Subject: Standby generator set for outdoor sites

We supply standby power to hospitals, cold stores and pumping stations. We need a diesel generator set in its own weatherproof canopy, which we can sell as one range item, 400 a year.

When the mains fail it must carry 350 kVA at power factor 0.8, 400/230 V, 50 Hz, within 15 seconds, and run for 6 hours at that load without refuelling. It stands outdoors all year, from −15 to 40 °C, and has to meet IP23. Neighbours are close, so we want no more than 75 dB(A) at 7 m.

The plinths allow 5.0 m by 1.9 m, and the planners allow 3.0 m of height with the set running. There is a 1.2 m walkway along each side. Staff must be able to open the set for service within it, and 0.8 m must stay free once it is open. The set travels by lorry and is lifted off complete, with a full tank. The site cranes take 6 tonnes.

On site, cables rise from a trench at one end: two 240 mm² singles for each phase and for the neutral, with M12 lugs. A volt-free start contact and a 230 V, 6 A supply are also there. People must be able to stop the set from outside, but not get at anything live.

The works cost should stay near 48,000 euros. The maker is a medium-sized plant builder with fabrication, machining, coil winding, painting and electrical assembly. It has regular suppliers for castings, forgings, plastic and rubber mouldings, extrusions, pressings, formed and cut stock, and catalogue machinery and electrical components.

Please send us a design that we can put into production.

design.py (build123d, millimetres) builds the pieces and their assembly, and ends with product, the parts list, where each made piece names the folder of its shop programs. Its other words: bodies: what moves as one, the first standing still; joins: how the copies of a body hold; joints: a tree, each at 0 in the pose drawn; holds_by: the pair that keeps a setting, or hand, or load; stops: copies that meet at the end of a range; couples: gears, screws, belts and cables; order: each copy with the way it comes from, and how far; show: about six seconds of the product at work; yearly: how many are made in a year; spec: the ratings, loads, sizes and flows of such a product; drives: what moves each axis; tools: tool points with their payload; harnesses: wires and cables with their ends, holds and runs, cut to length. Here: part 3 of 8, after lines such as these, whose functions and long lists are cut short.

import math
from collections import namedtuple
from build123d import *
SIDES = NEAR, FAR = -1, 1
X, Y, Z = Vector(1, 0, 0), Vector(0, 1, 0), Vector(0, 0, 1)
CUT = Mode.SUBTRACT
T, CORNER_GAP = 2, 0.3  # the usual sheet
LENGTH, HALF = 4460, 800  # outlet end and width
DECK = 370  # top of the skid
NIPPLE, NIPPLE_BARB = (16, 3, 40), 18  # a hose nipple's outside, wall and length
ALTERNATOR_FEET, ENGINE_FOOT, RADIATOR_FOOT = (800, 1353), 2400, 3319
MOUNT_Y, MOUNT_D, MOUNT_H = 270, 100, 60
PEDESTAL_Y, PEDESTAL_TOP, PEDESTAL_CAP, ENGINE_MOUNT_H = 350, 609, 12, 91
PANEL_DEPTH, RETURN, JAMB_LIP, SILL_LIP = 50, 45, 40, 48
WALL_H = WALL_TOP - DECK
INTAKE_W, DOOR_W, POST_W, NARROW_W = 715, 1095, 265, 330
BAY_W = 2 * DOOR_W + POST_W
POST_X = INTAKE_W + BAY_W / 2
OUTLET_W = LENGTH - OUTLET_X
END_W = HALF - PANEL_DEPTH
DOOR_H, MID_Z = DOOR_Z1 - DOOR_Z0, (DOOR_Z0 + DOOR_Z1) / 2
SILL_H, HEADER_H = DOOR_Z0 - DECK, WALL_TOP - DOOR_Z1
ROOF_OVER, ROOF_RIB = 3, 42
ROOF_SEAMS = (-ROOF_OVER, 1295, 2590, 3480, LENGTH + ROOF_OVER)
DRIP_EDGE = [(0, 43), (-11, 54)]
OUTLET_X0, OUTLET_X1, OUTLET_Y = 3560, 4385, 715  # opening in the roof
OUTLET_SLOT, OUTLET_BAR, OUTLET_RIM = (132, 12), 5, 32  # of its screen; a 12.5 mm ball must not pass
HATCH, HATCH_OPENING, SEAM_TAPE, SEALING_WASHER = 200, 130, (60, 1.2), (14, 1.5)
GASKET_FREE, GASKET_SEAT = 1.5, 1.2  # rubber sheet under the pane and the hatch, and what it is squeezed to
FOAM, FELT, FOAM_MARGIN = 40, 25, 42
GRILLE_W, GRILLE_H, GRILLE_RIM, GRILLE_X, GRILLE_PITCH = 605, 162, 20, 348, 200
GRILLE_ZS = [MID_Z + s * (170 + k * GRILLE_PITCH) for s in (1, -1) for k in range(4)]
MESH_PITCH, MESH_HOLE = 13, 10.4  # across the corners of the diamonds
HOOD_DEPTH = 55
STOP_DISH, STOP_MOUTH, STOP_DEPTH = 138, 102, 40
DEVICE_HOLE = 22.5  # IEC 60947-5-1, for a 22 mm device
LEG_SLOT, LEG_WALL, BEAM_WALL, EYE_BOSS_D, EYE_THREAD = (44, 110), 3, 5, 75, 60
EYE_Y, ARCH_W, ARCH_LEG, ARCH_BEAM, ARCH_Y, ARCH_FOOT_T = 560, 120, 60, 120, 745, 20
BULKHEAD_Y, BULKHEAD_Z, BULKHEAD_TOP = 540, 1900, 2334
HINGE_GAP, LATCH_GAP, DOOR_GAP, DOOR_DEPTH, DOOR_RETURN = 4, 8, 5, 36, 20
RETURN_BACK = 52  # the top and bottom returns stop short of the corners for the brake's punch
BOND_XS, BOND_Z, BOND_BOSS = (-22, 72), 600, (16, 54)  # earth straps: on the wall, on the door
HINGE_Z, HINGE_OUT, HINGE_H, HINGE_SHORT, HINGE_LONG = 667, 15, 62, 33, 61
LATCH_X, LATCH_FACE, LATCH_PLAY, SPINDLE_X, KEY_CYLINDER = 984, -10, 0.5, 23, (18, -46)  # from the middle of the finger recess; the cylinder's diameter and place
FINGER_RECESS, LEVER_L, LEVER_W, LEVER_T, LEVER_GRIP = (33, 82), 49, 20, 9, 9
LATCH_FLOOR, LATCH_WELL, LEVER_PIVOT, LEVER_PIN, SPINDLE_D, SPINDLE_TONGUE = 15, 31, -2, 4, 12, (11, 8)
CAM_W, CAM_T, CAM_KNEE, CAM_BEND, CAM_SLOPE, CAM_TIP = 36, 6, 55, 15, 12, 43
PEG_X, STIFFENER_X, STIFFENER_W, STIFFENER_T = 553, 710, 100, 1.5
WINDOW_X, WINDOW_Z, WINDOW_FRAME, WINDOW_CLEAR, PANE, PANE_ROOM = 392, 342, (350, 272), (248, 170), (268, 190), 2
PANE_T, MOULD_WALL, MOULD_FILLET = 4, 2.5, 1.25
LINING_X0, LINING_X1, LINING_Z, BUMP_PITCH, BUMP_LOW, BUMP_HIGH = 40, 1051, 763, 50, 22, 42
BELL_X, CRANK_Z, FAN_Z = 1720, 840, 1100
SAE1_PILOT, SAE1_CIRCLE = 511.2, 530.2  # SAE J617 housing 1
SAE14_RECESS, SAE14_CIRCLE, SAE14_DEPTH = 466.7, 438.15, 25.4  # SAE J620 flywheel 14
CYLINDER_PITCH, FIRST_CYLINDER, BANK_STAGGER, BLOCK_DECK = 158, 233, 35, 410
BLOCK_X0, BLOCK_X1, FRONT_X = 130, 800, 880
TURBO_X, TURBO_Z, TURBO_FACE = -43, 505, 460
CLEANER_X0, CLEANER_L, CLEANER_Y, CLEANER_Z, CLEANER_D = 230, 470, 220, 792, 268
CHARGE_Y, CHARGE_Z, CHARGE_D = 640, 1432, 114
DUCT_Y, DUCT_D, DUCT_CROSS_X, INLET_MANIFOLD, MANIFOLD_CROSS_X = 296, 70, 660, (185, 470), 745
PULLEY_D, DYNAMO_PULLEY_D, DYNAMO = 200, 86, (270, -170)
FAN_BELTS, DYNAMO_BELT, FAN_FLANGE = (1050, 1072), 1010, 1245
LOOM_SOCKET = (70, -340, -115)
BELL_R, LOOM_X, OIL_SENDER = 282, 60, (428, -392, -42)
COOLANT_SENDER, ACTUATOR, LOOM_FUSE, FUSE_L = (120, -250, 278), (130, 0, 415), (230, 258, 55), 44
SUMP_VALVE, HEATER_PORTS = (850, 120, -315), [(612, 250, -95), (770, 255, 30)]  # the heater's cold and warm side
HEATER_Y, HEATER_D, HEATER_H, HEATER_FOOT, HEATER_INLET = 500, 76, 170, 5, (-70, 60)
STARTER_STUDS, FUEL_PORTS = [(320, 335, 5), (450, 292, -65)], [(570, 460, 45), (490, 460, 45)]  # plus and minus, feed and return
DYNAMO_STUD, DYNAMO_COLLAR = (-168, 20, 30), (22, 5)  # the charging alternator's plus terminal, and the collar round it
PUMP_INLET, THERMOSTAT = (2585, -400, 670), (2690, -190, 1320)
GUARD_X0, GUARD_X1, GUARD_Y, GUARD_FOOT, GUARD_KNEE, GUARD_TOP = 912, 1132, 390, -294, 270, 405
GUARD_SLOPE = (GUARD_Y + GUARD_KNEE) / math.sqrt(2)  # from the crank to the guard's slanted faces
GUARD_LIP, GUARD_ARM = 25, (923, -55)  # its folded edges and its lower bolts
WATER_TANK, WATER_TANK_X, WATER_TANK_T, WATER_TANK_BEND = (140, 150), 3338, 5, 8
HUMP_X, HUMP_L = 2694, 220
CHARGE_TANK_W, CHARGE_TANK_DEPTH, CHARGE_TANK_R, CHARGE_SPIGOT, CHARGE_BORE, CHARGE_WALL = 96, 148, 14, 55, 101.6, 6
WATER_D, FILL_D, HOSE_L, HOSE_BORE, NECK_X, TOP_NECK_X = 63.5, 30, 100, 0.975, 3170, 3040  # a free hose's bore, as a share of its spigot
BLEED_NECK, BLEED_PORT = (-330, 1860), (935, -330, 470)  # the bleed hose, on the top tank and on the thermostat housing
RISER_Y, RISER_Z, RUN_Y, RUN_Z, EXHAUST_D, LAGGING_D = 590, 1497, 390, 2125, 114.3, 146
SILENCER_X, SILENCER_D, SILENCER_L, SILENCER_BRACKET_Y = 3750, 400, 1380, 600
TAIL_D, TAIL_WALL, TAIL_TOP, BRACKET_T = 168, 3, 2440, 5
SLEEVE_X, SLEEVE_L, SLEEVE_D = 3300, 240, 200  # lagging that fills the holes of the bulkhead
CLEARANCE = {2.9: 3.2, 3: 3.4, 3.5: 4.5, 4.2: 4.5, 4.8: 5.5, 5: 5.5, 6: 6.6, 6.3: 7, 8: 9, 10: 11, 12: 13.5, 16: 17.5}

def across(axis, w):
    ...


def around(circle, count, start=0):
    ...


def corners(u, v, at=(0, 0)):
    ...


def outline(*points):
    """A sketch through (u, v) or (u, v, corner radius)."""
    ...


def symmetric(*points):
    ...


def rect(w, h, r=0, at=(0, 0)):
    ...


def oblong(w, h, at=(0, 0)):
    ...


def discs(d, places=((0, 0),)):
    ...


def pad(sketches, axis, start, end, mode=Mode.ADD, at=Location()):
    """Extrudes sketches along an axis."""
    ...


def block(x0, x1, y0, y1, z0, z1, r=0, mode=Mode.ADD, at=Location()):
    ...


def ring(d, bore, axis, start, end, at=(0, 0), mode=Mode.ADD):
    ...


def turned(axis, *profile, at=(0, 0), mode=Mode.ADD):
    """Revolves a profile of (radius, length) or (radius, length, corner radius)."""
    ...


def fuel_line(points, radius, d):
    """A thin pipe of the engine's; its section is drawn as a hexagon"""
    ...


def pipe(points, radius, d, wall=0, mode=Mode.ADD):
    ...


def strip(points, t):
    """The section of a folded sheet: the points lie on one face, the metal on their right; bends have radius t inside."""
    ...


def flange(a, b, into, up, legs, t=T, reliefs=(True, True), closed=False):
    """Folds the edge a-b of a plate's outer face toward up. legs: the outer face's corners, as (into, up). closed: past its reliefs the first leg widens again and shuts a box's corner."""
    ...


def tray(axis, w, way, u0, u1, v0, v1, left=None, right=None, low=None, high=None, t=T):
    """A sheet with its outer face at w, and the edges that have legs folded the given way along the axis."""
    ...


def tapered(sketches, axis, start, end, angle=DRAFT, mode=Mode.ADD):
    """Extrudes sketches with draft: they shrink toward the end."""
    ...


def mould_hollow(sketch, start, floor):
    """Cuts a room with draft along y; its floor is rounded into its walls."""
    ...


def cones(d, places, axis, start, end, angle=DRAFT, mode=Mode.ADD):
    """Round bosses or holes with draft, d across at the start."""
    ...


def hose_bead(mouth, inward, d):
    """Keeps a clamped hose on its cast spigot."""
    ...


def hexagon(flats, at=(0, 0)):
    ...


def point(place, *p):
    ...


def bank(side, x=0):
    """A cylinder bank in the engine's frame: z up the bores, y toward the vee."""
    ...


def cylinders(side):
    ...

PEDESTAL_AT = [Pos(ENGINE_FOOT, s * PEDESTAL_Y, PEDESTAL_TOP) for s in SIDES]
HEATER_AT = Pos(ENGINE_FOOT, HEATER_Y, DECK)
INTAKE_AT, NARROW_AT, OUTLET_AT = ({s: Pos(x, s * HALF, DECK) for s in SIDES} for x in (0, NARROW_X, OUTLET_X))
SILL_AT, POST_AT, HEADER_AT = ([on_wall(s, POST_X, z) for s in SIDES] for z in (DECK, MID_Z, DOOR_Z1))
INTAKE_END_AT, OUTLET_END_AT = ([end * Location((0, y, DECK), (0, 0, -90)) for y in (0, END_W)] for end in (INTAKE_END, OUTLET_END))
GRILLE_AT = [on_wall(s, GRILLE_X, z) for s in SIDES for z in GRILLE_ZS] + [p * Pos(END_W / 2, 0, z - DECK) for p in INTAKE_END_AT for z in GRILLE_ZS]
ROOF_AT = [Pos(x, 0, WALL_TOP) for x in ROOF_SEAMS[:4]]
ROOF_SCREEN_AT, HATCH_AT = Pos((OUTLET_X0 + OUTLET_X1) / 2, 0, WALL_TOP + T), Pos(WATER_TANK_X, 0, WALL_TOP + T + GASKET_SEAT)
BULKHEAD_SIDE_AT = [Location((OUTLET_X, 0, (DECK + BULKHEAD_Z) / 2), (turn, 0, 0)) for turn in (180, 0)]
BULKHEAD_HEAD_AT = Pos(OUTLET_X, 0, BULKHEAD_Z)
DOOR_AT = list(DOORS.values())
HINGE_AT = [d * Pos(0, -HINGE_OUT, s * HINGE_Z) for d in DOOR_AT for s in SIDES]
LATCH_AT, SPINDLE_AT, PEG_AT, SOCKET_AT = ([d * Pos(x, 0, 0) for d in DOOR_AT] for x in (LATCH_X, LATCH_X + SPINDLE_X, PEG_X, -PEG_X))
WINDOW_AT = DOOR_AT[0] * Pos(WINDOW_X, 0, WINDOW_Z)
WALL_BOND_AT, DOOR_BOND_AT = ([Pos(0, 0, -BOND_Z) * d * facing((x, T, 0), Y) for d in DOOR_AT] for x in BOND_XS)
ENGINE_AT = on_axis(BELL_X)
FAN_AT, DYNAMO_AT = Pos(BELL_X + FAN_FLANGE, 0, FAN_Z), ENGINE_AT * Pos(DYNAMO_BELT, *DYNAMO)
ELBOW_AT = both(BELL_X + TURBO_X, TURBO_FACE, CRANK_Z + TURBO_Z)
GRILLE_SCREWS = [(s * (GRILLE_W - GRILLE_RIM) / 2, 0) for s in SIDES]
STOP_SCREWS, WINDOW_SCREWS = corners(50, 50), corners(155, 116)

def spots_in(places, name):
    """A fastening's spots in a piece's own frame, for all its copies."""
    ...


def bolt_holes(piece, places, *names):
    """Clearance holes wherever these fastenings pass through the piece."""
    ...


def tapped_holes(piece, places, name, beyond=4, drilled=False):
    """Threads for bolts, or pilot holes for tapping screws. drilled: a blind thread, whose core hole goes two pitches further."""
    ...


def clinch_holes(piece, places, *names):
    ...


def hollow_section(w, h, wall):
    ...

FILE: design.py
def make_arch_leg():
    with BuildPart() as leg:
        pad(hollow_section(ARCH_W, ARCH_LEG, LEG_WALL), "Z", ARCH_FOOT_T, WALL_H - ARCH_BEAM)
        pad(oblong(*LEG_SLOT, (0, MID_Z - DECK)), "Y", -ARCH_LEG, ARCH_LEG, CUT)  # room for the stop button's contacts
    return leg.part


def make_arch_beam():
    with BuildPart() as beam:
        pad(hollow_section(ARCH_W, ARCH_BEAM, BEAM_WALL), "Y", -ARCH_Y, ARCH_Y)
        pad(discs(EYE_BOSS_D + 0.2, [(0, s * EYE_Y) for s in SIDES]), "Z", -ARCH_BEAM, ARCH_BEAM, CUT)
    return beam.part


def make_eye_bolt():
    """DIN 580 M36."""
    with BuildPart() as eye:
        turned("Z", (0, -54), (18, -54), (18, 0), (37.5, 0), (37.5, 10), (22, 26), (0, 26))
        with Locations(Location((0, 0, 65), (0, 90, 0))):
            Torus(49, 14)
    return eye.part


# ---------------------------------------------------------------- walls: x along the wall, y inward from its outer face

EDGE = [(0, PANEL_DEPTH)]
HOOKED = [(0, PANEL_DEPTH), (RETURN, PANEL_DEPTH)]


def wall_holes(panel, place):
    bolt_holes(panel, place, "wall foot", "wall seam", "end seam", "bulkhead side", "hinge to wall", "socket")
    tapped_holes(panel, place, "roof")


def door_lip(a, b, toward, width):
    """Folds a panel's edge once more, into the door opening, as a seat for the seal."""
    a, b = (Vector(u, PANEL_DEPTH, v) - toward * T for u, v in (a, b))
    flange(a, b, -Y, toward, [(0, width + T)])


def grille_openings(x):
    heights = [z - DECK for z in GRILLE_ZS]
    screws = discs(CLEARANCE[4.2], [(x + u, z + v) for z in heights for u, v in GRILLE_SCREWS])
    pad([oblong(GRILLE_W - 2 * GRILLE_RIM, GRILLE_H - 2 * GRILLE_RIM, (x, z)) for z in heights] + screws, "Y", 0, T, CUT)


def make_intake_panel(side):
    with BuildPart() as panel:
        tray("Y", 0, 1, 0, INTAKE_W, 0, WALL_H, HOOKED, EDGE, EDGE, EDGE)
        door_lip((INTAKE_W, SILL_H), (INTAKE_W, SILL_H + DOOR_H), X, JAMB_LIP)
        grille_openings(GRILLE_X)
        wall_holes(panel, INTAKE_AT[NEAR])
        if side == FAR:
            mirror(about=Plane.XZ, mode=Mode.REPLACE)
    return panel.part


def make_narrow_panel(side):
    with BuildPart() as panel:
        tray("Y", 0, 1, 0, NARROW_W, 0, WALL_H, EDGE, HOOKED, EDGE, EDGE)
        door_lip((0, SILL_H), (0, SILL_H + DOOR_H), -X, JAMB_LIP)
        wall_holes(panel, NARROW_AT[NEAR])
        if side == FAR:
            mirror(about=Plane.XZ, mode=Mode.REPLACE)
    return panel.part


def make_outlet_panel(side):
    with BuildPart() as panel:
        tray("Y", 0, 1, 0, OUTLET_W, 0, WALL_H, EDGE, HOOKED, EDGE, EDGE)
        wall_holes(panel, OUTLET_AT[NEAR])
        if side == FAR:
            mirror(about=Plane.XZ, mode=Mode.REPLACE)
    return panel.part


def make_door_rail(high, edge, toward, places):
    """The sill under both doors of a side, or the header over them."""
    with BuildPart() as rail:
        lipped = [(0, RETURN)]  # stops short of the lips' bend, so that one stroke folds both
        tray("Y", 0, 1, -BAY_W / 2, BAY_W / 2, 0, high, EDGE, EDGE, *((EDGE, lipped) if edge else (lipped, EDGE)))
        for s in SIDES:
            door_lip((s * (POST_W / 2 + JAMB_LIP - 4), edge), (s * (BAY_W / 2 - JAMB_LIP + 4), edge), toward, SILL_LIP)
        pad([rect(T, 5 * T, at=(0, z)) for z in (0, high)], "Y", 0, PANEL_DEPTH, CUT)  # the long flanges are slit at the post to halve their bends
        wall_holes(rail, places[0])
    return rail.part


def make_post(side):
    with BuildPart() as post:
        tray("Y", 0, 1, -POST_W / 2, POST_W / 2, -DOOR_H / 2, DOOR_H / 2, *[[(0, PANEL_DEPTH - T), (-JAMB_LIP, PANEL_DEPTH - T)]] * 2, EDGE, EDGE)
        bolt_holes(post, POST_AT[0], "wall seam")
        if side == NEAR:
            pad(discs(STOP_MOUTH + 2), "Y", 0, T, CUT)
            bolt_holes(post, POST_AT[0], "stop dish")
    return post.part


def make_end_panel(grilles):
    """Half an end wall"""
    with BuildPart() as panel:
        tray("Y", 0, 1, 0, END_W, 0, WALL_H, EDGE, EDGE, EDGE, EDGE)
        if grilles:
            grille_openings(END_W / 2)
        wall_holes(panel, INTAKE_END_AT[0])
    return panel.part


def make_lining(width, height, thick=FOAM):
    """A flat slab for a panel of that size; it leaves the bolts free."""
    with BuildPart() as lining:
        pad(rect(width - 2 * FOAM_MARGIN, height - 2 * FOAM_MARGIN), "Y", T, T + thick)
    return lining.part


def make_bulkhead_side():
    """Keeps the hot air of the outlet chamber from the engine room"""
    half = (BULKHEAD_Z - DECK) / 2
    with BuildPart() as side:
        tray("X", 0, -1, BULKHEAD_Y, END_W, -half, half, None, EDGE, EDGE, EDGE)
        bolt_holes(side, BULKHEAD_SIDE_AT[1], "bulkhead side", "bulkhead head", "bulkhead foot")
    return side.part


def make_bulkhead_head():
    with BuildPart() as head:
        tray("X", 0, -1, -END_W, END_W, 0, BULKHEAD_TOP - BULKHEAD_Z, EDGE, EDGE, EDGE, EDGE)
        pad(discs(SLEEVE_D, [(s * RUN_Y, RUN_Z - BULKHEAD_Z) for s in SIDES]), "X", -T, 0, CUT)
        bolt_holes(head, BULKHEAD_HEAD_AT, "bulkhead side", "bulkhead head", "silencer", "silencer slide")
    return head.part


def oval_rim(*section):
    """Carries a section of (distance from the long axis, y) round the grille's oval."""
    half = (GRILLE_W - GRILLE_H) / 2
    upper = Plane.YZ.offset(half) * outline(*[(p[1], p[0], *p[2:]) for p in section])
    side, end = Solid.extrude(upper, X * (-2 * half)), Solid.revolve(upper, 180, Axis((half, 0, 0), Y))
    add([side, end, side.rotate(Axis.Y, 180), end.rotate(Axis.Y, 180)])


def make_grille():
    outer, inner, half, step = GRILLE_H / 2, GRILLE_H / 2 - GRILLE_RIM, (GRILLE_W - GRILLE_H) / 2, MESH_PITCH / 2
    cells = [(i * step, j * step) for i in range(-45, 46) for j in range(-9, 10) if (i + j) % 2]
    cells = [(u, v) for u, v in cells if math.hypot(max(abs(u) - half, 0), v) < inner - step]
    diamonds = [Wire.make_polygon([(u + a, v + b) for a, b in around(MESH_HOLE, 4)]) for u, v in cells]
    with BuildPart() as grille:
        oval_rim((outer, 0), (outer - 2, -12, 7), (inner + 4, -12), (inner + 1.5, -9.5), (inner, 0),  # its inner edge is bevelled
                 (inner + 2.5, 0), (inner + 3.9, -8.5), (inner + 5, -9.5), (outer - 7, -9.5), (outer - 3.6, -6.5), (outer - 2.5, 0))  # the rim is cored out from behind
        cones(9, GRILLE_SCREWS, "Y", -10, 0)
        tapped_holes(grille, GRILLE_AT[0], "grille", 1)
        extrude(Plane.XZ * Face(oblong(2 * (half + inner + 2), 2 * (inner + 2)).outer_wire(), diamonds), MOULD_WALL, dir=-Y, clean=False)
    return grille.part


def hood_cone(wall):
    """The hood's outside, or with a wall the room in it."""
    less = lambda y: 2 * (GRILLE_RIM - MOULD_WALL + wall + (y - T) * math.tan(math.radians(10)))
    return Solid.make_loft([across("Y", y) * oblong(GRILLE_W - less(y), GRILLE_H - less(y)).outer_wire() for y in (T, HOOD_DEPTH - wall)], ruled=True)


def make_grille_hood():
    """A rain and sound trap behind a grille, open at the top."""
    with BuildPart() as hood:
        pad(oblong(GRILLE_W, GRILLE_H), "Y", T, T + MOULD_WALL)
        add(hood_cone(0))
        add(hood_cone(MOULD_WALL), mode=CUT)
        pad(outline((T + 6, 33), (HOOD_DEPTH, 30), (HOOD_DEPTH, GRILLE_H), (T + 6, GRILLE_H)), "X", -GRILLE_W / 2, GRILLE_W / 2, CUT)
        bolt_holes(hood, GRILLE_AT[0], "grille")
    return hood.part

def make_stop_dish():
    side, corner, mouth = STOP_DISH / 2, STOP_DISH / 2 - 4, STOP_MOUTH / 2
    quarter = [(corner, 10 - corner, 8), (side + 2, 0, 260), (corner, corner - 10, 8)]
    rim = lambda y, less: across("Y", y) * outline(*[(*tuple(Vector(u, v).rotate(Axis.Z, 90 * k) * (1 - less / side))[:2], r) for k in range(4) for u, v, r in quarter])
    with BuildPart() as dish:
        loft([rim(0, 0), rim(-9, 0.4)], ruled=True)
        fillet(dish.edges().group_by(Axis.Y)[0], 3)
        loft([rim(0, MOULD_WALL), rim(MOULD_WALL - 9, MOULD_WALL + 0.3)], ruled=True, mode=CUT)
        turned("Y", (0, -7), (mouth + 2, -7), (38, STOP_DEPTH + 2, 5), (0, STOP_DEPTH + 2))
        fillet(dish.faces().filter_by(Plane.XZ).sort_by(Axis.Y)[1].edges(), MOULD_FILLET)
        cones(9, STOP_SCREWS, "Y", -7, 0)
        turned("Y", (0, -9), (mouth, -9), (36, STOP_DEPTH, 3), (0, STOP_DEPTH), mode=CUT)
        pad(discs(DEVICE_HOLE), "Y", 0, STOP_DEPTH + 2, CUT)
        tapped_holes(dish, POST_AT[0], "stop dish", 0.5)
    return dish.part


def make_stop_body():
    """Collar and barrel; z = 0 on the dish's floor."""
    with BuildPart() as body:
        turned("Z", (0, -13), (11, -13), (11, 0), (14.75, 0), (14.75, 11, 1.2), (9.15, 11), (9.15, 5), (0, 5))
    return body.part


def make_stop_head():
    with BuildPart() as head:
        turned("Z", (0, 10), (9, 10), (9, 20), (20, 20, 1.5), (20, 39, 5), (14, 39), (14, 38.4), (0, 38.4))
    return head.part


def make_stop_contacts():
    with BuildPart() as contacts:
        pad(rect(29.5, 29.5, 2), "Z", -19, -2)
        pad(discs(22), "Z", -13, -2, CUT)
        pad([rect(9.7, 38, at=(s * 5, 0)) for s in SIDES], "Z", -47, -19)
    return contacts.part


# ---------------------------------------------------------------- roof: z = 0 on top of the walls

def roof_openings(k):
    """What passes through roof section k."""
    x0 = ROOF_SEAMS[k]
    return [[], discs(38, [(POST_X - x0, s * EYE_Y) for s in SIDES]), [rect(HATCH_OPENING, HATCH_OPENING, 20, (WATER_TANK_X - x0, 0))],
            [rect(OUTLET_X1 - OUTLET_X0, 2 * OUTLET_Y, 10, ((OUTLET_X0 + OUTLET_X1) / 2 - x0, 0))]][k]


def make_roof(k):
    length, y, inside = ROOF_SEAMS[k + 1] - ROOF_SEAMS[k], HALF + ROOF_OVER, END_W
    with BuildPart() as roof:
        tray("Z", T, -1, 0, length, -y, y, k == 0 and DRIP_EDGE, k == 3 and DRIP_EDGE, DRIP_EDGE, DRIP_EDGE)
        for x, into in [(0, X)] * (k > 0) + [(length, -X)] * (k < 3):
            flange((x, -inside, T), (x, inside, T), into, -Z, [(0, ROOF_RIB)])
        if k:
            pad(roof_openings(k), "Z", 0, T, CUT)
        bolt_holes(roof, ROOF_AT[k], "roof", "roof seam")
        tapped_holes(roof, ROOF_AT[k], "roof screen")
        clinch_holes(roof, ROOF_AT[k], "hatch")
    return roof.part


def make_seam_tape():
    """Seals the joint of two roof sections from above"""
    with BuildPart() as tape:
        pad(rect(SEAM_TAPE[0], 2 * (HALF + ROOF_OVER - 2 * T)), "Z", T, T + SEAM_TAPE[1])
    return tape.part


def make_roof_lining(length, width, thick=FOAM):
    with BuildPart() as lining:
        block(0, length, -width / 2, width / 2, -thick, 0)
    return lining.part


def make_roof_screen():
    """Covers the cooling air's outlet; the tail pipe passes through it"""
    (w, h), pipe_x, hole = OUTLET_SLOT, SILENCER_X - ROOF_SCREEN_AT.position.X, TAIL_D + 12
    cells = [((w + OUTLET_BAR) * (i - 2.5), (h + OUTLET_BAR) * (j - 41.5)) for i in range(6) for j in range(84)]
    cells = [(u, v) for u, v in cells if math.hypot(max(abs(u - pipe_x) - w / 2, 0), max(abs(v) - h / 2, 0)) > hole / 2 + OUTLET_BAR]
    with BuildPart() as screen:
        pad(rect(OUTLET_X1 - OUTLET_X0 + 2 * OUTLET_RIM, 2 * (OUTLET_Y + OUTLET_RIM), 8) - discs(hole, [(pipe_x, 0)]), "Z", 0, T)
        bolt_holes(screen, ROOF_SCREEN_AT, "roof screen")
        pad([rect(w, h, at=p) for p in cells], "Z", 0, T, CUT)
    return screen.part


def make_hatch():
    with BuildPart() as hatch:
        pad(rect(HATCH, HATCH, 15), "Z", 0, T)
        bolt_holes(hatch, HATCH_AT, "hatch")
    return hatch.part


def make_hatch_gasket():
    """Self-adhesive, under the hatch; the screws squeeze it by a fifth"""
    with BuildPart() as gasket:
        pad(rect(HATCH, HATCH, 15) - rect(HATCH_OPENING, HATCH_OPENING, 20), "Z", -GASKET_FREE, 0)
        bolt_holes(gasket, HATCH_AT, "hatch")
    return gasket.part


# ---------------------------------------------------------------- doors

def latch_pan(room=0):
    """What passes through the door: the pan of the finger recess, and a nose for the key cylinder"""
    x0, x1, nose = -32 - room, SPINDLE_X + 19 + room, KEY_CYLINDER[1] - 12 - room
    pan, barrel = FINGER_RECESS[1] / 2 + 5 + room, 12 + room
    half = [(x1, pan, 10), (x0, pan, 10), (x0, barrel, 4), (nose, barrel, barrel)]
    return outline(*half, *[(u, -v, r) for u, v, r in half[::-1]])


def make_door(window):
    half, edge = DOOR_H / 2 - DOOR_GAP, [(0, DOOR_DEPTH), (DOOR_RETURN, DOOR_DEPTH)]
    x0, x1 = HINGE_GAP, DOOR_W - LATCH_GAP
    with BuildPart() as door:
        tray("Y", 0, 1, x0, x1, -half, half, edge, edge, edge[:1], edge[:1])
        for s in SIDES:
            flange((x0 + RETURN_BACK, DOOR_DEPTH, s * half), (x1 - RETURN_BACK, DOOR_DEPTH, s * half), -Y, Z * -s, [(0, DOOR_RETURN)])
        bolt_holes(door, DOOR_AT[0], "hinge to door", "latch", "peg")
        pad(latch_pan(LATCH_PLAY), "Y", 0, T, CUT, Pos(LATCH_X, 0, 0))
        if window:
            pad(rect(*WINDOW_CLEAR, 3, (WINDOW_X, WINDOW_Z)), "Y", 0, T, CUT)
            bolt_holes(door, DOOR_AT[0], "window")
    return door.part


def make_door_stiffener():
    w = STIFFENER_W / 2
    with BuildPart() as stiffener:
        pad(strip([(-w, T), (-w, DOOR_DEPTH + 2), (w, DOOR_DEPTH + 2), (w, T)], STIFFENER_T), "Z", -LINING_Z, LINING_Z)
    return stiffener.part


def make_door_seal():
    """Hollow sponge strip 22 x 17; it is drawn solid, as the shut door squeezes it, by 29%"""
    w, h, middle = DOOR_W - HINGE_GAP - LATCH_GAP - 4 * T, DOOR_H - 2 * DOOR_GAP - 4 * T, ((DOOR_W + HINGE_GAP - LATCH_GAP) / 2, 0)
    with BuildPart() as seal:
        pad(rect(w, h, 32, middle) - rect(w - 44, h - 44, 10, middle), "Y", DOOR_DEPTH, PANEL_DEPTH - T + 0.3)
        fillet(seal.edges().group_by(Axis.Y)[-1], 6)
    return seal.part


def convoluted_foam(x0, x1, openings, screws=()):
    """Convoluted foam: staggered peaks and hollows, with flat facets between them"""
    columns, rows = round(2 * (x1 - x0) / BUMP_PITCH), round(4 * LINING_Z / BUMP_PITCH)
    height = lambda i, j: (BUMP_LOW + BUMP_HIGH) / 2 if i % 1 else BUMP_HIGH if (i + j) % 2 else BUMP_LOW
    node = lambda i, j, k=1: (x0 + (x1 - x0) * i / columns, T + k * height(i, j), LINING_Z * (2 * j / rows - 1))
    facets = [[(i, j), (i + 0.5, j - 0.5), (i + 1, j), (i + 0.5, j + 0.5)] for i in range(columns) for j in range(rows + 1)]
    facets += [[(i, j), (i + 0.5, j + 0.5), (i, j + 1), (i - 0.5, j + 0.5)] for i in range(columns + 1) for j in range(rows)]
    rims = [[(i, j) for i in range(columns + 1)] for j in (0, rows)] + [[(i, j) for j in range(rows + 1)] for i in (0, columns)]
    skin = [[node(i, j) for i, j in facet if 0 <= i <= columns and 0 <= j <= rows] for facet in facets]
    skin += [[node(*rim[0], 0), *(node(*p) for p in rim), node(*rim[-1], 0)] for rim in rims]
    skin += [[node(*p, 0) for p in ((0, 0), (columns, 0), (columns, rows), (0, rows))]]
    foam = Solid(Shell([Face(Wire.make_polygon(points)) for points in skin]))
    with BuildPart() as lining:
        add(foam, clean=False)
        heads = [Solid.make_cylinder(6, 5, Plane(p, z_dir=-way)) for p, way in screws]
        add([Solid.extrude(Plane.XZ * opening, Y * PANEL_DEPTH) for opening in openings] + heads, mode=CUT, clean=False)
    return lining.part


def make_door_lining(window):
    """From the hinges to the stiffener; it fits either way up."""
    openings = discs(BOND_BOSS[0] + 2, [(BOND_XS[1], s * BOND_Z) for s in SIDES]) + [rect(*PANE, at=(WINDOW_X, WINDOW_Z))] * window
    return convoluted_foam(LINING_X0, STIFFENER_X - STIFFENER_W / 2 - 2, openings, spots_in(DOOR_AT[0], "window") * window)


def make_latch_lining():
    return convoluted_foam(STIFFENER_X + STIFFENER_W / 2 + 2, LINING_X1, [rect(150, 116, at=(LATCH_X + 10, 0))])


def make_hinge_wall_leaf():
    """The hinge's origin is the middle of its pin."""
    h = HINGE_H / 2
    with BuildPart() as leaf:
        block(-HINGE_SHORT, -10, 1, HINGE_OUT, -h, h, 2)
        for s in SIDES:
            pad(discs(18) + [rect(14, 13, at=(-7, 7.5))], "Z", s * 16, s * h)
        pad(discs(8), "Z", -h, h)
        tapped_holes(leaf, HINGE_AT[0], "hinge to wall", 2)
    return leaf.part


def make_hinge_door_leaf():
    h = HINGE_H / 2
    with BuildPart() as leaf:
        block(10, HINGE_LONG, 1, HINGE_OUT, -h, h, 2)
        pad(discs(18) + [rect(14, 13, at=(7, 7.5))], "Z", -15.9, 15.9)
        pad(discs(8.1), "Z", -h, h, CUT)
        tapped_holes(leaf, HINGE_AT[0], "hinge to door", 2)
    return leaf.part


def make_latch_housing():
    key, spindle, tip = (KEY_CYLINDER[1], 0), (SPINDLE_X, 0), SPINDLE_X - LEVER_L - LATCH_PLAY
    with BuildPart() as housing:
        pad(outline((-60, -70, 20), (70, -48, 14), (70, 48, 14), (-60, 70, 20), (-74, 0, 200)), "Y", LATCH_FACE, 0)
        fillet(housing.edges().group_by(Axis.Y)[0], 5)
        pad(latch_pan(), "Y", 0, LATCH_FLOOR + 3)
        ring(2 * SPINDLE_D, 0, "Y", LATCH_FLOOR, PANEL_DEPTH - 0.2, spindle)
        pad([rect(*FINGER_RECESS, 5), *discs(LATCH_WELL, [spindle])], "Y", LATCH_FACE, LATCH_FLOOR, CUT)
        pad(rect(-tip, FINGER_RECESS[1], 3, (tip / 2, 0)), "Y", LATCH_FACE, LATCH_FACE + LEVER_T, CUT)  # the ledge on which the lever's end lies
        ring(SPINDLE_D + 0.1, 0, "Y", LATCH_FLOOR, PANEL_DEPTH, spindle, CUT)
        turned("Y", (0, LATCH_FACE), (KEY_CYLINDER[0] / 2, LATCH_FACE), (KEY_CYLINDER[0] / 2, LATCH_FACE - 2, 1), (0, LATCH_FACE - 2), at=key)
        pad(rect(2, 9, at=key), "Y", LATCH_FACE - 2, LATCH_FACE + 2, CUT)
        tapped_holes(housing, LATCH_AT[0], "latch", 0.6)
    return housing.part


def make_latch_spindle():
    """The lever is pinned to its tongue, and the cam sits on its square"""
    (wide, thick), collar = SPINDLE_TONGUE, LATCH_FLOOR - 3
    with BuildPart() as spindle:
        turned("Y", (0, collar), (11, collar), (11, LATCH_FLOOR - 0.1), (SPINDLE_D / 2, LATCH_FLOOR - 0.1), (SPINDLE_D / 2, PANEL_DEPTH), (0, PANEL_DEPTH))
        pad(symmetric((wide / 2, collar), (wide / 2, LEVER_PIVOT - wide / 2, wide / 2)), "Z", -thick / 2, thick / 2)
        ring(LEVER_PIN, 0, "Z", -LEVER_W / 2, LEVER_W / 2, (0, LEVER_PIVOT))
        pad(rect(8, 8), "Y", PANEL_DEPTH, PANEL_DEPTH + CAM_T - 0.2)
        pad(discs(6), "Y", PANEL_DEPTH - 12, PANEL_DEPTH + CAM_T, CUT)
    return spindle.part


def make_latch_handle():
    """A lever that lies flush across the finger recess. It is folded out, and then turns the spindle."""
    (wide, thick), back = SPINDLE_TONGUE, 2 * LEVER_PIVOT - LATCH_FACE
    grip, inner = FINGER_RECESS[1] / 2 - LATCH_PLAY, LEVER_GRIP - LEVER_L
    half = [(11, LEVER_W / 2, 5), (inner, LEVER_W / 2, 6), (inner, grip, 3), (-LEVER_L, grip, 3)]
    with BuildPart() as handle:
        pad(outline(*half, *[(u, -v, r) for u, v, r in half[::-1]]), "Y", LATCH_FACE, back)
        fillet(handle.edges().group_by(Axis.Y)[0], 1)
        pad(outline((-LEVER_L, LATCH_FACE + LEVER_T), (-14, LATCH_FACE + LEVER_T, 4), (-7, back), (-LEVER_L, back)), "Z", -grip, grip, CUT)
        block(-wide / 2 - LATCH_PLAY, LATCH_WELL, LEVER_PIVOT - wide / 2 - 0.1, back, -thick / 2 - 0.1, thick / 2 + 0.1, mode=CUT)
        ring(LEVER_PIN + 0.1, 0, "Z", -LEVER_W, LEVER_W, (0, LEVER_PIVOT), CUT)
    return handle.part


def make_latch_cam():
    """Its tip is bent away from the post: a ramp that draws the door on to its seal as the handle turns."""
    ramp, nose, back = Pos(CAM_KNEE, PANEL_DEPTH, 0) * Rot(0, 0, CAM_SLOPE), CAM_TIP - CAM_W / 2, PANEL_DEPTH + CAM_T
    tip = [tuple(point(ramp, nose, v, 0))[:2] for v in (0, CAM_T)]
    with BuildPart() as cam:
        pad(outline((0, PANEL_DEPTH), (CAM_KNEE, PANEL_DEPTH, CAM_BEND + CAM_T), *tip, (CAM_KNEE - CAM_T * math.tan(math.radians(CAM_SLOPE / 2)), back, CAM_BEND), (0, back)), "Z", -CAM_W / 2, CAM_W / 2)
        pad(discs(CAM_W), "Y", PANEL_DEPTH, back)
        pad(discs(CAM_W, [(nose, 0)]), "Y", 0, CAM_T, at=ramp)
        pad(rect(8.2, 8.2), "Y", PANEL_DEPTH, back, CUT)
    return cam.part


def make_door_peg():
    with BuildPart() as peg:
        turned("Y", (0, 0), (9, 0), (9, -19), (4.5, -22), (4.5, -26), (7, -32, 3), (7, -42, 6), (0, -42))
        tapped_holes(peg, PEG_AT[0], "peg", 2, drilled=True)
    return peg.part


def make_bond_boss():
    """Welded to a door or wall, for the lug of an earth strap."""
    with BuildPart() as boss:
        ring(BOND_BOSS[0], 0, "Z", 0, BOND_BOSS[1])
        chamfer(boss.edges().group_by(Axis.Z)[-1], 0.5)
        tapped_holes(boss, DOOR_BOND_AT[0], "door bond", 2, drilled=True)
    return boss.part


def make_door_socket():
    """Its lip closes behind the peg's head and holds the door open."""
    with BuildPart() as socket:
        turned("Y", (0, 0), (17, 0), (15, -50, 3), (7.2, -50), (6.2, -49), (7.2, -46), (7.2, -36.3), (0, -36.3))
        tapped_holes(socket, SOCKET_AT[0], "socket")
    return socket.part


def make_window_frame():
    """A shell: its inner lip presses the pane on the gasket, and a rib locates the pane."""
    grown = lambda size, more, r: rect(size[0] + 2 * more, size[1] + 2 * more, r)
    under, lip = MOULD_WALL - 10, -GASKET_SEAT - PANE_T
    with BuildPart() as frame:
        tapered(grown(WINDOW_FRAME, 0, 5), "Y", 0, -10)
        chamfer(frame.edges().group_by(Axis.Y)[0], 1.5)
        mould_hollow(grown(WINDOW_FRAME, -MOULD_WALL, 2.5), 0, under)
        tapered(grown(PANE, PANE_ROOM + 1.9, 6), "Y", under, -2)
        tapered(grown(PANE, PANE_ROOM, 4), "Y", -2, under, mode=CUT)
        tapered(grown(WINDOW_CLEAR, 3, 7), "Y", under, lip)
        tapered(grown(WINDOW_CLEAR, 0.3, 4), "Y", -10, 0, mode=CUT)
        cones(9, WINDOW_SCREWS, "Y", under, 0)
        tapped_holes(frame, WINDOW_AT, "window", 0.6)
    return frame.part


def make_window_pane():
    with BuildPart() as pane:
        pad(rect(*PANE, 4), "Y", -GASKET_SEAT - PANE_T, -GASKET_SEAT)
    return pane.part


def make_pane_edging():
    """Self-adhesive, round the pane's edge: a soft bed between the glass and the frame's rib"""
    with BuildPart() as edging:
        pad(rect(PANE[0] + 2 * PANE_ROOM, PANE[1] + 2 * PANE_ROOM, 4 + PANE_ROOM) - rect(*PANE, 4), "Y", -GASKET_SEAT - PANE_T, -GASKET_SEAT)
    return edging.part


def make_window_gasket():
    """Self-adhesive, on the door; the pane squeezes it by a fifth."""
    with BuildPart() as gasket:
        pad(rect(*PANE, 4) - rect(*WINDOW_CLEAR, 3), "Y", -GASKET_FREE, 0)
    return gasket.part


# ---------------------------------------------------------------- engine, bought as one unit

def make_engine_block():
    """Crankcase with flywheel housing, sump, gear case, front feet, and the pads and arms of the belt guard."""
    foot_x, foot_z = ENGINE_FOOT - BELL_X, PEDESTAL_TOP + ENGINE_MOUNT_H - CRANK_Z
    with BuildPart() as engine:
        pad(symmetric((215, -120), (228, 60), (90, 290)), "X", BLOCK_X0, BLOCK_X1)
        turned("X", (0, 0), (BELL_R, 0), (BELL_R, 95, 12), (245, BLOCK_X0), (0, BLOCK_X0))
        pad(symmetric((170, -125, 30), (300, 60, 40), (300, 250, 30), (240, 370, 30)), "X", BLOCK_X1, FRONT_X)
        block(BLOCK_X0, BLOCK_X1 + 40, -228, 228, -134, -118, 20)
        with BuildPart() as sump:
            pad(outline((150, -130), (160, -175, 25), (355, -175, 50), (405, -365, 55), (780, -365, 55), (800, -130)), "Y", -200, 200)
            fillet([e for e in sump.edges() if abs(e.center().Y) > 199 and e.center().Z < -131], 20)
        pad([hexagon(13, (x, s * 216)) for s in SIDES for x in range(BLOCK_X0 + 40, BLOCK_X1 + 20, 80)], "Z", -141, -134)
        ring(NIPPLE[0], 0, "X", 760, SUMP_VALVE[0], SUMP_VALVE[1:])  # oil drain valve
        pad(hexagon(30, SUMP_VALVE[1:]), "X", 790, 825)
        for x, y, z in HEATER_PORTS:
            ring(NIPPLE[0], 0, "Y", 210, y, (x, z))
        ring(20, 0, "X", COOLANT_SENDER[0], 150, COOLANT_SENDER[1:])
        for x, foot in ((12, BELL_R - 6), (BLOCK_X1 + 10, 365)):  # lifting eyes
            pad(symmetric((40, foot), (32, foot + 85, 30)) - discs(34, [(0, foot + 52)]), "X", x, x + 14)
        turned("X", (0, FRONT_X), (75, FRONT_X), (55, 1025), (0, 1025), at=(0, FAN_Z - CRANK_Z))  # fan bearing
        pad(rect(110, 30, 4, (LOOM_SOCKET[1] + 40, LOOM_SOCKET[2])), "X", LOOM_SOCKET[0], LOOM_SOCKET[0] + 25)
        for s in SIDES:
            block(-325, 325, -105, 150, 150, BLOCK_DECK, 20, at=bank(s, sum(cylinders(s)) / 4))
            block(-45, 45, 15, 100, 370, GUARD_SLOPE - T, 10, at=bank(s, GUARD_X0))
            arm_x, arm_z = GUARD_ARM
            pad(outline(*[(x, s * y) for x, y in ((FRONT_X, 175), (arm_x + 12, 175), (arm_x + 12, GUARD_Y - T), (arm_x - 12, GUARD_Y - T), (arm_x - 12, 200), (FRONT_X, 200))]), "Z", arm_z - 15, arm_z + 15)
            front = bank(s, (BLOCK_X1 + FRONT_X) / 2 - 8)  # covers of the gear case
            pad(rect(62, 84, 10, (0, 12)), "Z", 380, 432, at=front)
            pad([*discs(26, [(0, 12)]), *(hexagon(12, p) for p in corners(20, 31, (0, 12)))], "Z", 432, 438, at=front)
            pad(outline(*[(s * y, z) for y, z in ((220, 20), (290, 20), (300, foot_z + 10), (385, foot_z + 10), (345, 140), (220, 140))]), "X", foot_x - 45, foot_x + 45)
            pad(outline((foot_x - 20, foot_z + 20), (foot_x + 20, foot_z + 20), (foot_x + 20, -45, 20), (foot_x - 20, -45, 20)), "Y", s * 280, s * 400, CUT)
            block(foot_x - 93, foot_x + 93, s * (PEDESTAL_Y - 55), s * (PEDESTAL_Y + 55), foot_z, foot_z + 20, 8)
        turned("X", (0, 0), (SAE1_PILOT / 2, 0), (SAE1_PILOT / 2, 90), (50.05, 90), (50.05, FRONT_X), (0, FRONT_X), mode=CUT)
        ring(40.1, 0, "X", 940, 1025, (0, FAN_Z - CRANK_Z), CUT)
        tapped_holes(engine, ENGINE_AT, "bell")
        tapped_holes(engine, ENGINE_AT, "belt guard")
        bolt_holes(engine, ENGINE_AT, "engine foot")
    return engine.part


def make_cylinder_head():
    """One head with its rocker cover, bolts and injector, in the frame of its bank."""
    cover = lambda k: symmetric((64 + k, -52 - k, 42), (66 + k, 40, 25), (50 + k, 58, 20), (49 + k, 128 + k, 12))
    with BuildPart() as head:
        pad(cover(0), "Z", 530, 586)
        fillet(head.edges().group_by(Axis.Z)[-1], 10)
        pad(outline((50, 587), (140, 568), (140, 587)), "X", -70, 70, CUT)
        pad(cover(6), "Z", 528, 541)
        pad(discs(36, [(0, -46), (0, 128)]), "Z", 562, 590, CUT)
        block(-77, 77, -85, 150, BLOCK_DECK, 528, 16)
        pad([hexagon(19, p) for p in corners(65, 70, (0, 0))], "Z", 528, 546)
        pad(hexagon(15, (0, -41)), "Z", 560, 574)
        pad(discs(20, [(0, 136)]), "Z", 520, 580)
        pad(rect(72, 28, 3, (0, 8)), "Z", 585, 589)  # the badge's pad
        pad(rect(66, 22, 2, (0, 8)), "Z", 587.5, 589, CUT)
        pad(hexagon(28, (0, 136)), "Z", 528, 568)
    return head.part


def make_oil_filler_cap():
    with BuildPart() as cap:
        pad(discs(72), "Z", 0, 22)
        fillet(cap.edges().group_by(Axis.Z)[-1], 4)
        pad(discs(16, around(80, 10)), "Z", 0, 22, CUT)
    return cap.part


def make_injection_pump():
    """In-line pump with its governor, in the vee, and the lines to the injectors."""
    with BuildPart() as pump:
        block(290, 640, -50, 50, 290, 450, 15)
        block(170, 290, -62, 62, 300, 470, 20)
        turned("X", (0, ACTUATOR[0]), (36, ACTUATOR[0], 6), (36, 170), (0, 170), at=ACTUATOR[1:])  # the rack's 24 V actuator
        for s in SIDES:
            for k, x in enumerate(cylinders(s)):
                outlet, high = (345 + 76 * k + 16 * s, s * 18), 536 if k in (0, 3) else 524
                pad(discs(18, [outlet]), "Z", 450, 472)
                lead = high * math.sqrt(2) - 136
                fuel_line([(*outlet, 465), (*outlet, high), point(bank(s, x), 0, 136, lead) - Y * s * 60, point(bank(s, x), 0, 136, lead), point(bank(s, x), 0, 136, 580)], 8, 6)
    return pump.part


def make_exhaust_manifold(side):
    y, z = side * 462, 238
    with BuildPart() as manifold:
        pipe([(cylinders(side)[-1] + 40, y, z), (20, y, z), (20, side * 400, 335), (20, side * 400, 396)], 50, 78)
        block(-28, 68, side * 352, side * 448, 382, 398, 10)
        for x in cylinders(side):
            block(-30, 30, -150, -85, 470, 520, at=bank(side, x))
    return manifold.part


def make_heat_shield():
    half, face = 390, -520
    with BuildPart() as shield:
        pad(strip([(face, 190), (face, 320), (face + 66, 337)], 2), "X", -half, half)
        studs = [(x, 222) for x in (-268, 30, 268)]
        pad([hexagon(15, p) for p in (*studs, (353, 222))], "Y", face - 7, face)
        pad(discs(16, [(x, 238) for x, _ in studs]), "Y", face + 2, -501)
        pad(discs(5, corners(half - 8, 26, (0, 254))), "Y", face, face + 2, CUT)
    return shield.part


def make_turbine(side):
    """The turbocharger lies across the engine; y = 0 on the turbine's outlet face."""
    with BuildPart() as turbine:
        turned("Y", (40, 0), (76, 0), (76, 18), (98, 28, 22), (98, 100, 28), (42, 112), (42, 140), (0, 140), (0, 60), (40, 60))
        block(-15 * side, -108 * side, 18, 102, 398 - TURBO_Z, -30, 10)
        tapped_holes(turbine, ELBOW_AT[0], "turbo")
    return turbine.part


def make_charge_duct(side):
    """The near one leads both compressors' air into the cooler; the far one leads it from the cooler's other end to both inlet manifolds."""
    z, hose_x, r, (inlet_y, inlet_z) = CHARGE_Z - CRANK_Z, HUMP_X - BELL_X, DUCT_D / 2, INLET_MANIFOLD
    outlet = [(0, TURBO_X - 10), (28, TURBO_X - 10), (28, 40), (r, 80), (r, 392), (38, 392), (38, 412), (r, 412)]
    with BuildPart() as duct:
        with BuildPart() as junction:
            block(786, 872, side * 250, side * 425, 446, 650)
            fillet(junction.edges(), 20)
        if side == NEAR:
            turned("X", *outlet, (r, 606), (37, 606), (37, 626), (r, 626), (r, 696), (39, 696), (39, 716), (r, 716), (r, 752), (39, 752), (39, 793), (0, 793), at=(-DUCT_Y, z + 4))
            block(390, 414, -DUCT_Y - 50, -DUCT_Y - 25, z - 14, z + 22, 4)  # the clamp's lug and its screw
            pad(hexagon(13, (402, z + 4)), "Y", -DUCT_Y - 56, -DUCT_Y - 50)
            ring(DUCT_D - 10, 0, "Y", -DUCT_Y, 46 - DUCT_Y, (DUCT_CROSS_X, z + 4))
            pipe([(DUCT_CROSS_X, 46 - DUCT_Y, z + 4), (DUCT_CROSS_X, DUCT_Y, z + 4), (412, DUCT_Y, z + 4)], DUCT_D, DUCT_D)
            turned("X", *outlet, (0, 412), at=(DUCT_Y, z + 4))
            for s in SIDES:
                turned("Y", *[(u, s * w) for u, w in ((0, 320), (77, 320), (92, 305), (92, 250), (76, 231), (48, 225), (48, 195), (0, 195))], at=(TURBO_X, TURBO_Z))  # the compressors' housings
        else:
            pipe([(190, inlet_y, inlet_z), (829, inlet_y, inlet_z), (829, 300, 500)], 60, 76)
            ring(66, 0, "Y", inlet_y - 45, inlet_y, (MANIFOLD_CROSS_X, inlet_z))
            pipe([(190, -inlet_y, inlet_z), (MANIFOLD_CROSS_X, -inlet_y, inlet_z), (MANIFOLD_CROSS_X, inlet_y - 45, inlet_z)], 60, 76)
        pad(rect(148, 146, 16, (846, z - 2)), "Y", side * 415, side * 438)
        pad([hexagon(17, p) for p in corners(55, 55, (846, z - 2))], "Y", side * 438, side * 447)
        pipe([(846, side * 430, z), (846, side * CHARGE_Y, z), (hose_x + CHARGE_SPIGOT, side * CHARGE_Y, z)], 125, CHARGE_D)
        hose_bead((hose_x + CHARGE_SPIGOT, side * CHARGE_Y, z), -X, CHARGE_D)
        ring(CHARGE_D - 10, 0, "X", hose_x, hose_x + CHARGE_SPIGOT, (side * CHARGE_Y, z), CUT)
    return duct.part


def make_air_cleaner(side):
    r, x0, x1, y = CLEANER_D / 2, CLEANER_X0, CLEANER_X0 + CLEANER_L, side * CLEANER_Y
    with BuildPart() as cleaner:
        turned("X", (0, x0), (r, x0, 12), (r, x1 - 14), (r + 4, x1 - 14), (r + 4, x1, 3), (r - 20, x1 + 4), (0, x1 + 4), at=(y, CLEANER_Z))
        for x in (x0 + 60, x0 + 250):
            ring(CLEANER_D + 4, 0, "X", x, x + 25, (y, CLEANER_Z))
            for edge in (x, x + 21):  # the strap's rolled edges
                ring(CLEANER_D + 9, 0, "X", edge, edge + 4, (y, CLEANER_Z))
            block(x + 2, x + 23, side * 165, side * 205, 508, CLEANER_Z - r + 25)
        turned("Z", (0, CLEANER_Z), (56, CLEANER_Z), (56, CLEANER_Z + r + 50), (53, CLEANER_Z + r + 50), (53, CLEANER_Z + r + 5), (0, CLEANER_Z + r + 5), at=(x0 + 85, y))
        pipe([(TURBO_X, side * 195, TURBO_Z), (TURBO_X, side * 90, TURBO_Z), (TURBO_X, side * 90, CLEANER_Z), (x0 - 90, y, CLEANER_Z), (x0 + 5, y, CLEANER_Z)], 70, 96)
    return cleaner.part


def make_water_pump():
    """The pump, and its pipe to the oil cooler and filter head."""
    inlet = Vector(PUMP_INLET) - ENGINE_AT.position
    with BuildPart() as pump:
        turned("X", (0, 815), (68, 815, 25), (68, 900, 20), (0, 900), at=(-368, 95))
        pipe([inlet, (inlet.X, inlet.Y, 0), (inlet.X, -372, 85)], 60, WATER_D)
        hose_bead(inlet, Z, WATER_D)
        pipe([(470, -340, 110), (535, -385, 110), (615, -418, 43), (775, -418, 43), (845, -380, 85)], 55, 72)
        turned("X", (0, 657), (43, 657), (43, 690), (36.5, 690), (36.5, 722), (43, 722), (43, 757), (0, 757), at=(-418, 43))
        block(200, 490, -385, -305, 20, 130, 18)
        block(215, 470, -310, -228, 22, 58)
        turned("X", (0, 330), (24, 330), (24, 440), (18, 440), (18, 480), (0, 480), at=(-392, 18))
        turned("X", (0, 360), (7, 360), (7, 395), (19, 395), (19, OIL_SENDER[0]), (0, OIL_SENDER[0]), at=OIL_SENDER[1:])
        for x in (673, 740):  # screws of the sleeve's clamps
            ring(11, 0, "Y", -440, -396, (x, 89))
        pad([hexagon(15, (x, z)) for x in range(235, 440, 66) for z in (56, 116)], "Y", -392, -385)
        ring(WATER_D - 10, 0, "Z", inlet.Z, -40, (inlet.X, inlet.Y), CUT)
        block(345, 365, -402, -382, -55, 10)
    return pump.part


def make_thermostat_housing():
    """With the water jacket's bleed pipe"""
    outlet, (_, y, z) = Vector(THERMOSTAT) - ENGINE_AT.position, BLEED_PORT
    with BuildPart() as housing:
        block(835, 1003, -226, -150, 370, 398, 20)
        turned("Z", (0, 390), (40, 390), (40, 420), (WATER_D / 2, 420), (WATER_D / 2, outlet.Z), (27, outlet.Z), (27, 400), (0, 400), at=(outlet.X, outlet.Y))
        hose_bead(outlet, -Z, WATER_D)
        pipe([(893, outlet.Y, 392), (893, outlet.Y, z), (893, y, z), BLEED_PORT], 18, NIPPLE[0])
    return housing.part


def make_filter(d, length):
    with BuildPart() as can:
        turned("Z", (0, 0), (d / 2, 0), (d / 2, -length, 14), (0, -length))
    return can.part


def make_starter():
    """Starter with its solenoid and bracket"""
    with BuildPart() as starter:
        turned("X", (0, 135), (60, 135), (60, 443), (53, 450), (5, 450), (5, 472), (0, 472), at=STARTER_STUDS[1][1:])
        turned("X", (0, 150), (32, 150), (32, 316), (28, 320), (5, 320), (5, 345), (0, 345), at=STARTER_STUDS[0][1:])
        block(150, 370, 228, 275, -40, 55)
    return starter.part


def make_filter_head():
    """Carries both fuel filters and the priming pump; its line runs round the far bank to the injection pump"""
    with BuildPart() as head:
        block(386, 592, 228, 460, 35, 55, 10)
        block(396, 582, 228, 244, 0, 35)
        turned("Z", (0, 55), (16, 55), (16, 90), (5, 90), (5, 100), (18, 100), (18, 112), (0, 112), at=(540, 408))
        fuel_line([(420, 300, 50), (420, 300, 95), (100, 300, 95), (100, 225, 225), (100, 90, 340), (330, 90, 340), (330, 50, 340)], 20, 10)
    return head.part


def make_fuse_holder():
    with BuildPart() as holder:
        pad(rect(FUSE_L, 14, 3), "Z", 0, 12)
        pad(rect(24, 12, 3), "Z", 12, 30)
    return holder.part

def make_jacket_heater():
    """Keeps the coolant warm for a quick start: cold in at the side, warm out at the top"""
    r, spout = HEATER_D / 2, NIPPLE[0] / 2
    with BuildPart() as heater:
        pad(rect(104, 104, 12), "Z", 0, HEATER_FOOT)
        turned("Z", (0, 0), (r, 0), (r, HEATER_H - 30, 14), (spout, HEATER_H - 30), (spout, HEATER_H), (0, HEATER_H))
        ring(NIPPLE[0], 0, "X", HEATER_INLET[0], 0, (0, HEATER_INLET[1]))
        block(0, r + 24, -22, 22, 25, 85, 5)  # thermostat and terminals
        bolt_holes(heater, HEATER_AT, "heater")
    return heater.part


def make_dynamo():
    """Charging alternator; x = 0 in the plane of its belt"""
    with BuildPart() as dynamo:
        turned("X", (0, -168), (60, -168), (70, -158), (70, -28), (62, -20), (10.05, -20), (10.05, -70), (0, -70))
        pad(outline((-30, 50), (10, 60), (10, 180), (-5.1, 180), (-75.4, 80)), "X", -165, -135)
        ring(DYNAMO_COLLAR[0], 15, "X", DYNAMO_STUD[0] - DYNAMO_COLLAR[1], DYNAMO_STUD[0], DYNAMO_STUD[1:])
    return dynamo.part


def make_starter_boot():
    """Grips the end of the starter's plus stud; each of the three leads has a slot. x = 0 at the stud's foot"""
    with BuildPart() as boot:
        ring(40, 0, "X", 0, 30)
        ring(36, 0, "X", 0, 28, mode=CUT)
        ring(16, 9.94, "X", 20, 28)
        pad([rect(18, 24, at=(16, 0)), rect(18, 16, at=(-16, 0)), rect(12, 18, at=(0, 16))], "X", 0, 20, CUT)
    return boot.part


def make_charging_boot():
    """Slit, so that it opens round the lead; it grips the terminal's collar. z = 0 on the charging alternator's back"""
    d = DYNAMO_COLLAR[0]
    with BuildPart() as boot:
        ring(d + 4, 16, "Z", 0, 18)
        ring(d - 0.06, 0, "Z", 0, 16, mode=CUT)
    return boot.part


def vee_grooves(d, *places):
    """The rim of a pulley for belts of section B, 17 x 11."""
    return [p for x in places for p in ((d / 2, x - 8.5), (d / 2 - 14, x - 3.4), (d / 2 - 14, x + 3.4), (d / 2, x + 8.5))]


def make_crankshaft():
    """Crankshaft with flywheel, damper and pulley."""
    r = PULLEY_D / 2
    with BuildPart() as crank:
        turned("X", (0, 65), (130, 65), (130, SAE14_DEPTH), (SAE14_RECESS / 2, SAE14_DEPTH), (SAE14_RECESS / 2, 15), (248, 15), (248, 89.8), (50, 89.8),
               (50, FRONT_X + 0.2), (70, FRONT_X + 0.2), (70, 930), (150, 930), (150, 975), (r, 975), *vee_grooves(PULLEY_D, DYNAMO_BELT, *FAN_BELTS), (r, 1088), (0, 1088))
        tapped_holes(crank, ENGINE_AT, "flywheel")
    return crank.part


def make_fan_pulley():
    r, belts = PULLEY_D / 2, [x - FAN_FLANGE for x in FAN_BELTS]
    with BuildPart() as pulley:
        turned("X", (0, -304), (20, -304), (20, belts[0] - 20), (r, belts[0] - 20), *vee_grooves(PULLEY_D, *belts), (r, belts[1] + 16), (40, belts[1] + 23), (40, -30), (60, -26), (60, 0), (0, 0))
        tapped_holes(pulley, FAN_AT, "fan")
    return pulley.part


def make_dynamo_pulley():
    r = DYNAMO_PULLEY_D / 2
    with BuildPart() as pulley:
        turned("X", (0, -69), (10, -69), (10, -14), (r, -14), *vee_grooves(DYNAMO_PULLEY_D, 0), (r, 14), (0, 14))
    return pulley.part


def make_belt(other, other_d):
    """A V-belt from the crank's pulley to another one; the engine's own belt adjusters aren't drawn"""
    r, s, span = PULLEY_D / 2, other_d / 2, math.hypot(*other)
    toward, lean = math.atan2(other[1], other[0]), math.acos((r - s) / span)
    on = lambda centre, radius, a: Vector(0, centre[0] + radius * math.cos(toward + a), centre[1] + radius * math.sin(toward + a))
    a, b, c, d = on((0, 0), r, lean), on((0, 0), r, -lean), on(other, s, -lean), on(other, s, lean)
    path = Wire([Edge.make_three_point_arc(a, on((0, 0), r, math.pi), b), Edge.make_line(b, c), Edge.make_three_point_arc(c, on(other, s, 0), d), Edge.make_line(d, a)])
    section = Face(Wire.make_polygon([a * (1 - deep / r) + X * x for x, deep in ((-8.5, 0), (8.5, 0), (4.5, 11), (-4.5, 11))]))
    with BuildPart() as belt:
        sweep(section, path)
    return belt.part


def make_engine_mount():
    with BuildPart() as mount:
        pad(rect(186, 176, 8), "Z", 0, 8)
        pad(rect(180, 112, 10), "Z", 8, ENGINE_MOUNT_H)
        bolt_holes(mount, PEDESTAL_AT[0], "engine mount")
        tapped_holes(mount, PEDESTAL_AT[0], "engine foot")
    return mount.part


def make_buffer_plate():
    """An end plate of a rubber buffer, with its M16 stud."""
    with BuildPart() as plate:
        turned("Z", (0, -45), (8, -45), (8, 0), (MOUNT_D / 2, 0), (MOUNT_D / 2, 4), (0, 4))
    return plate.part
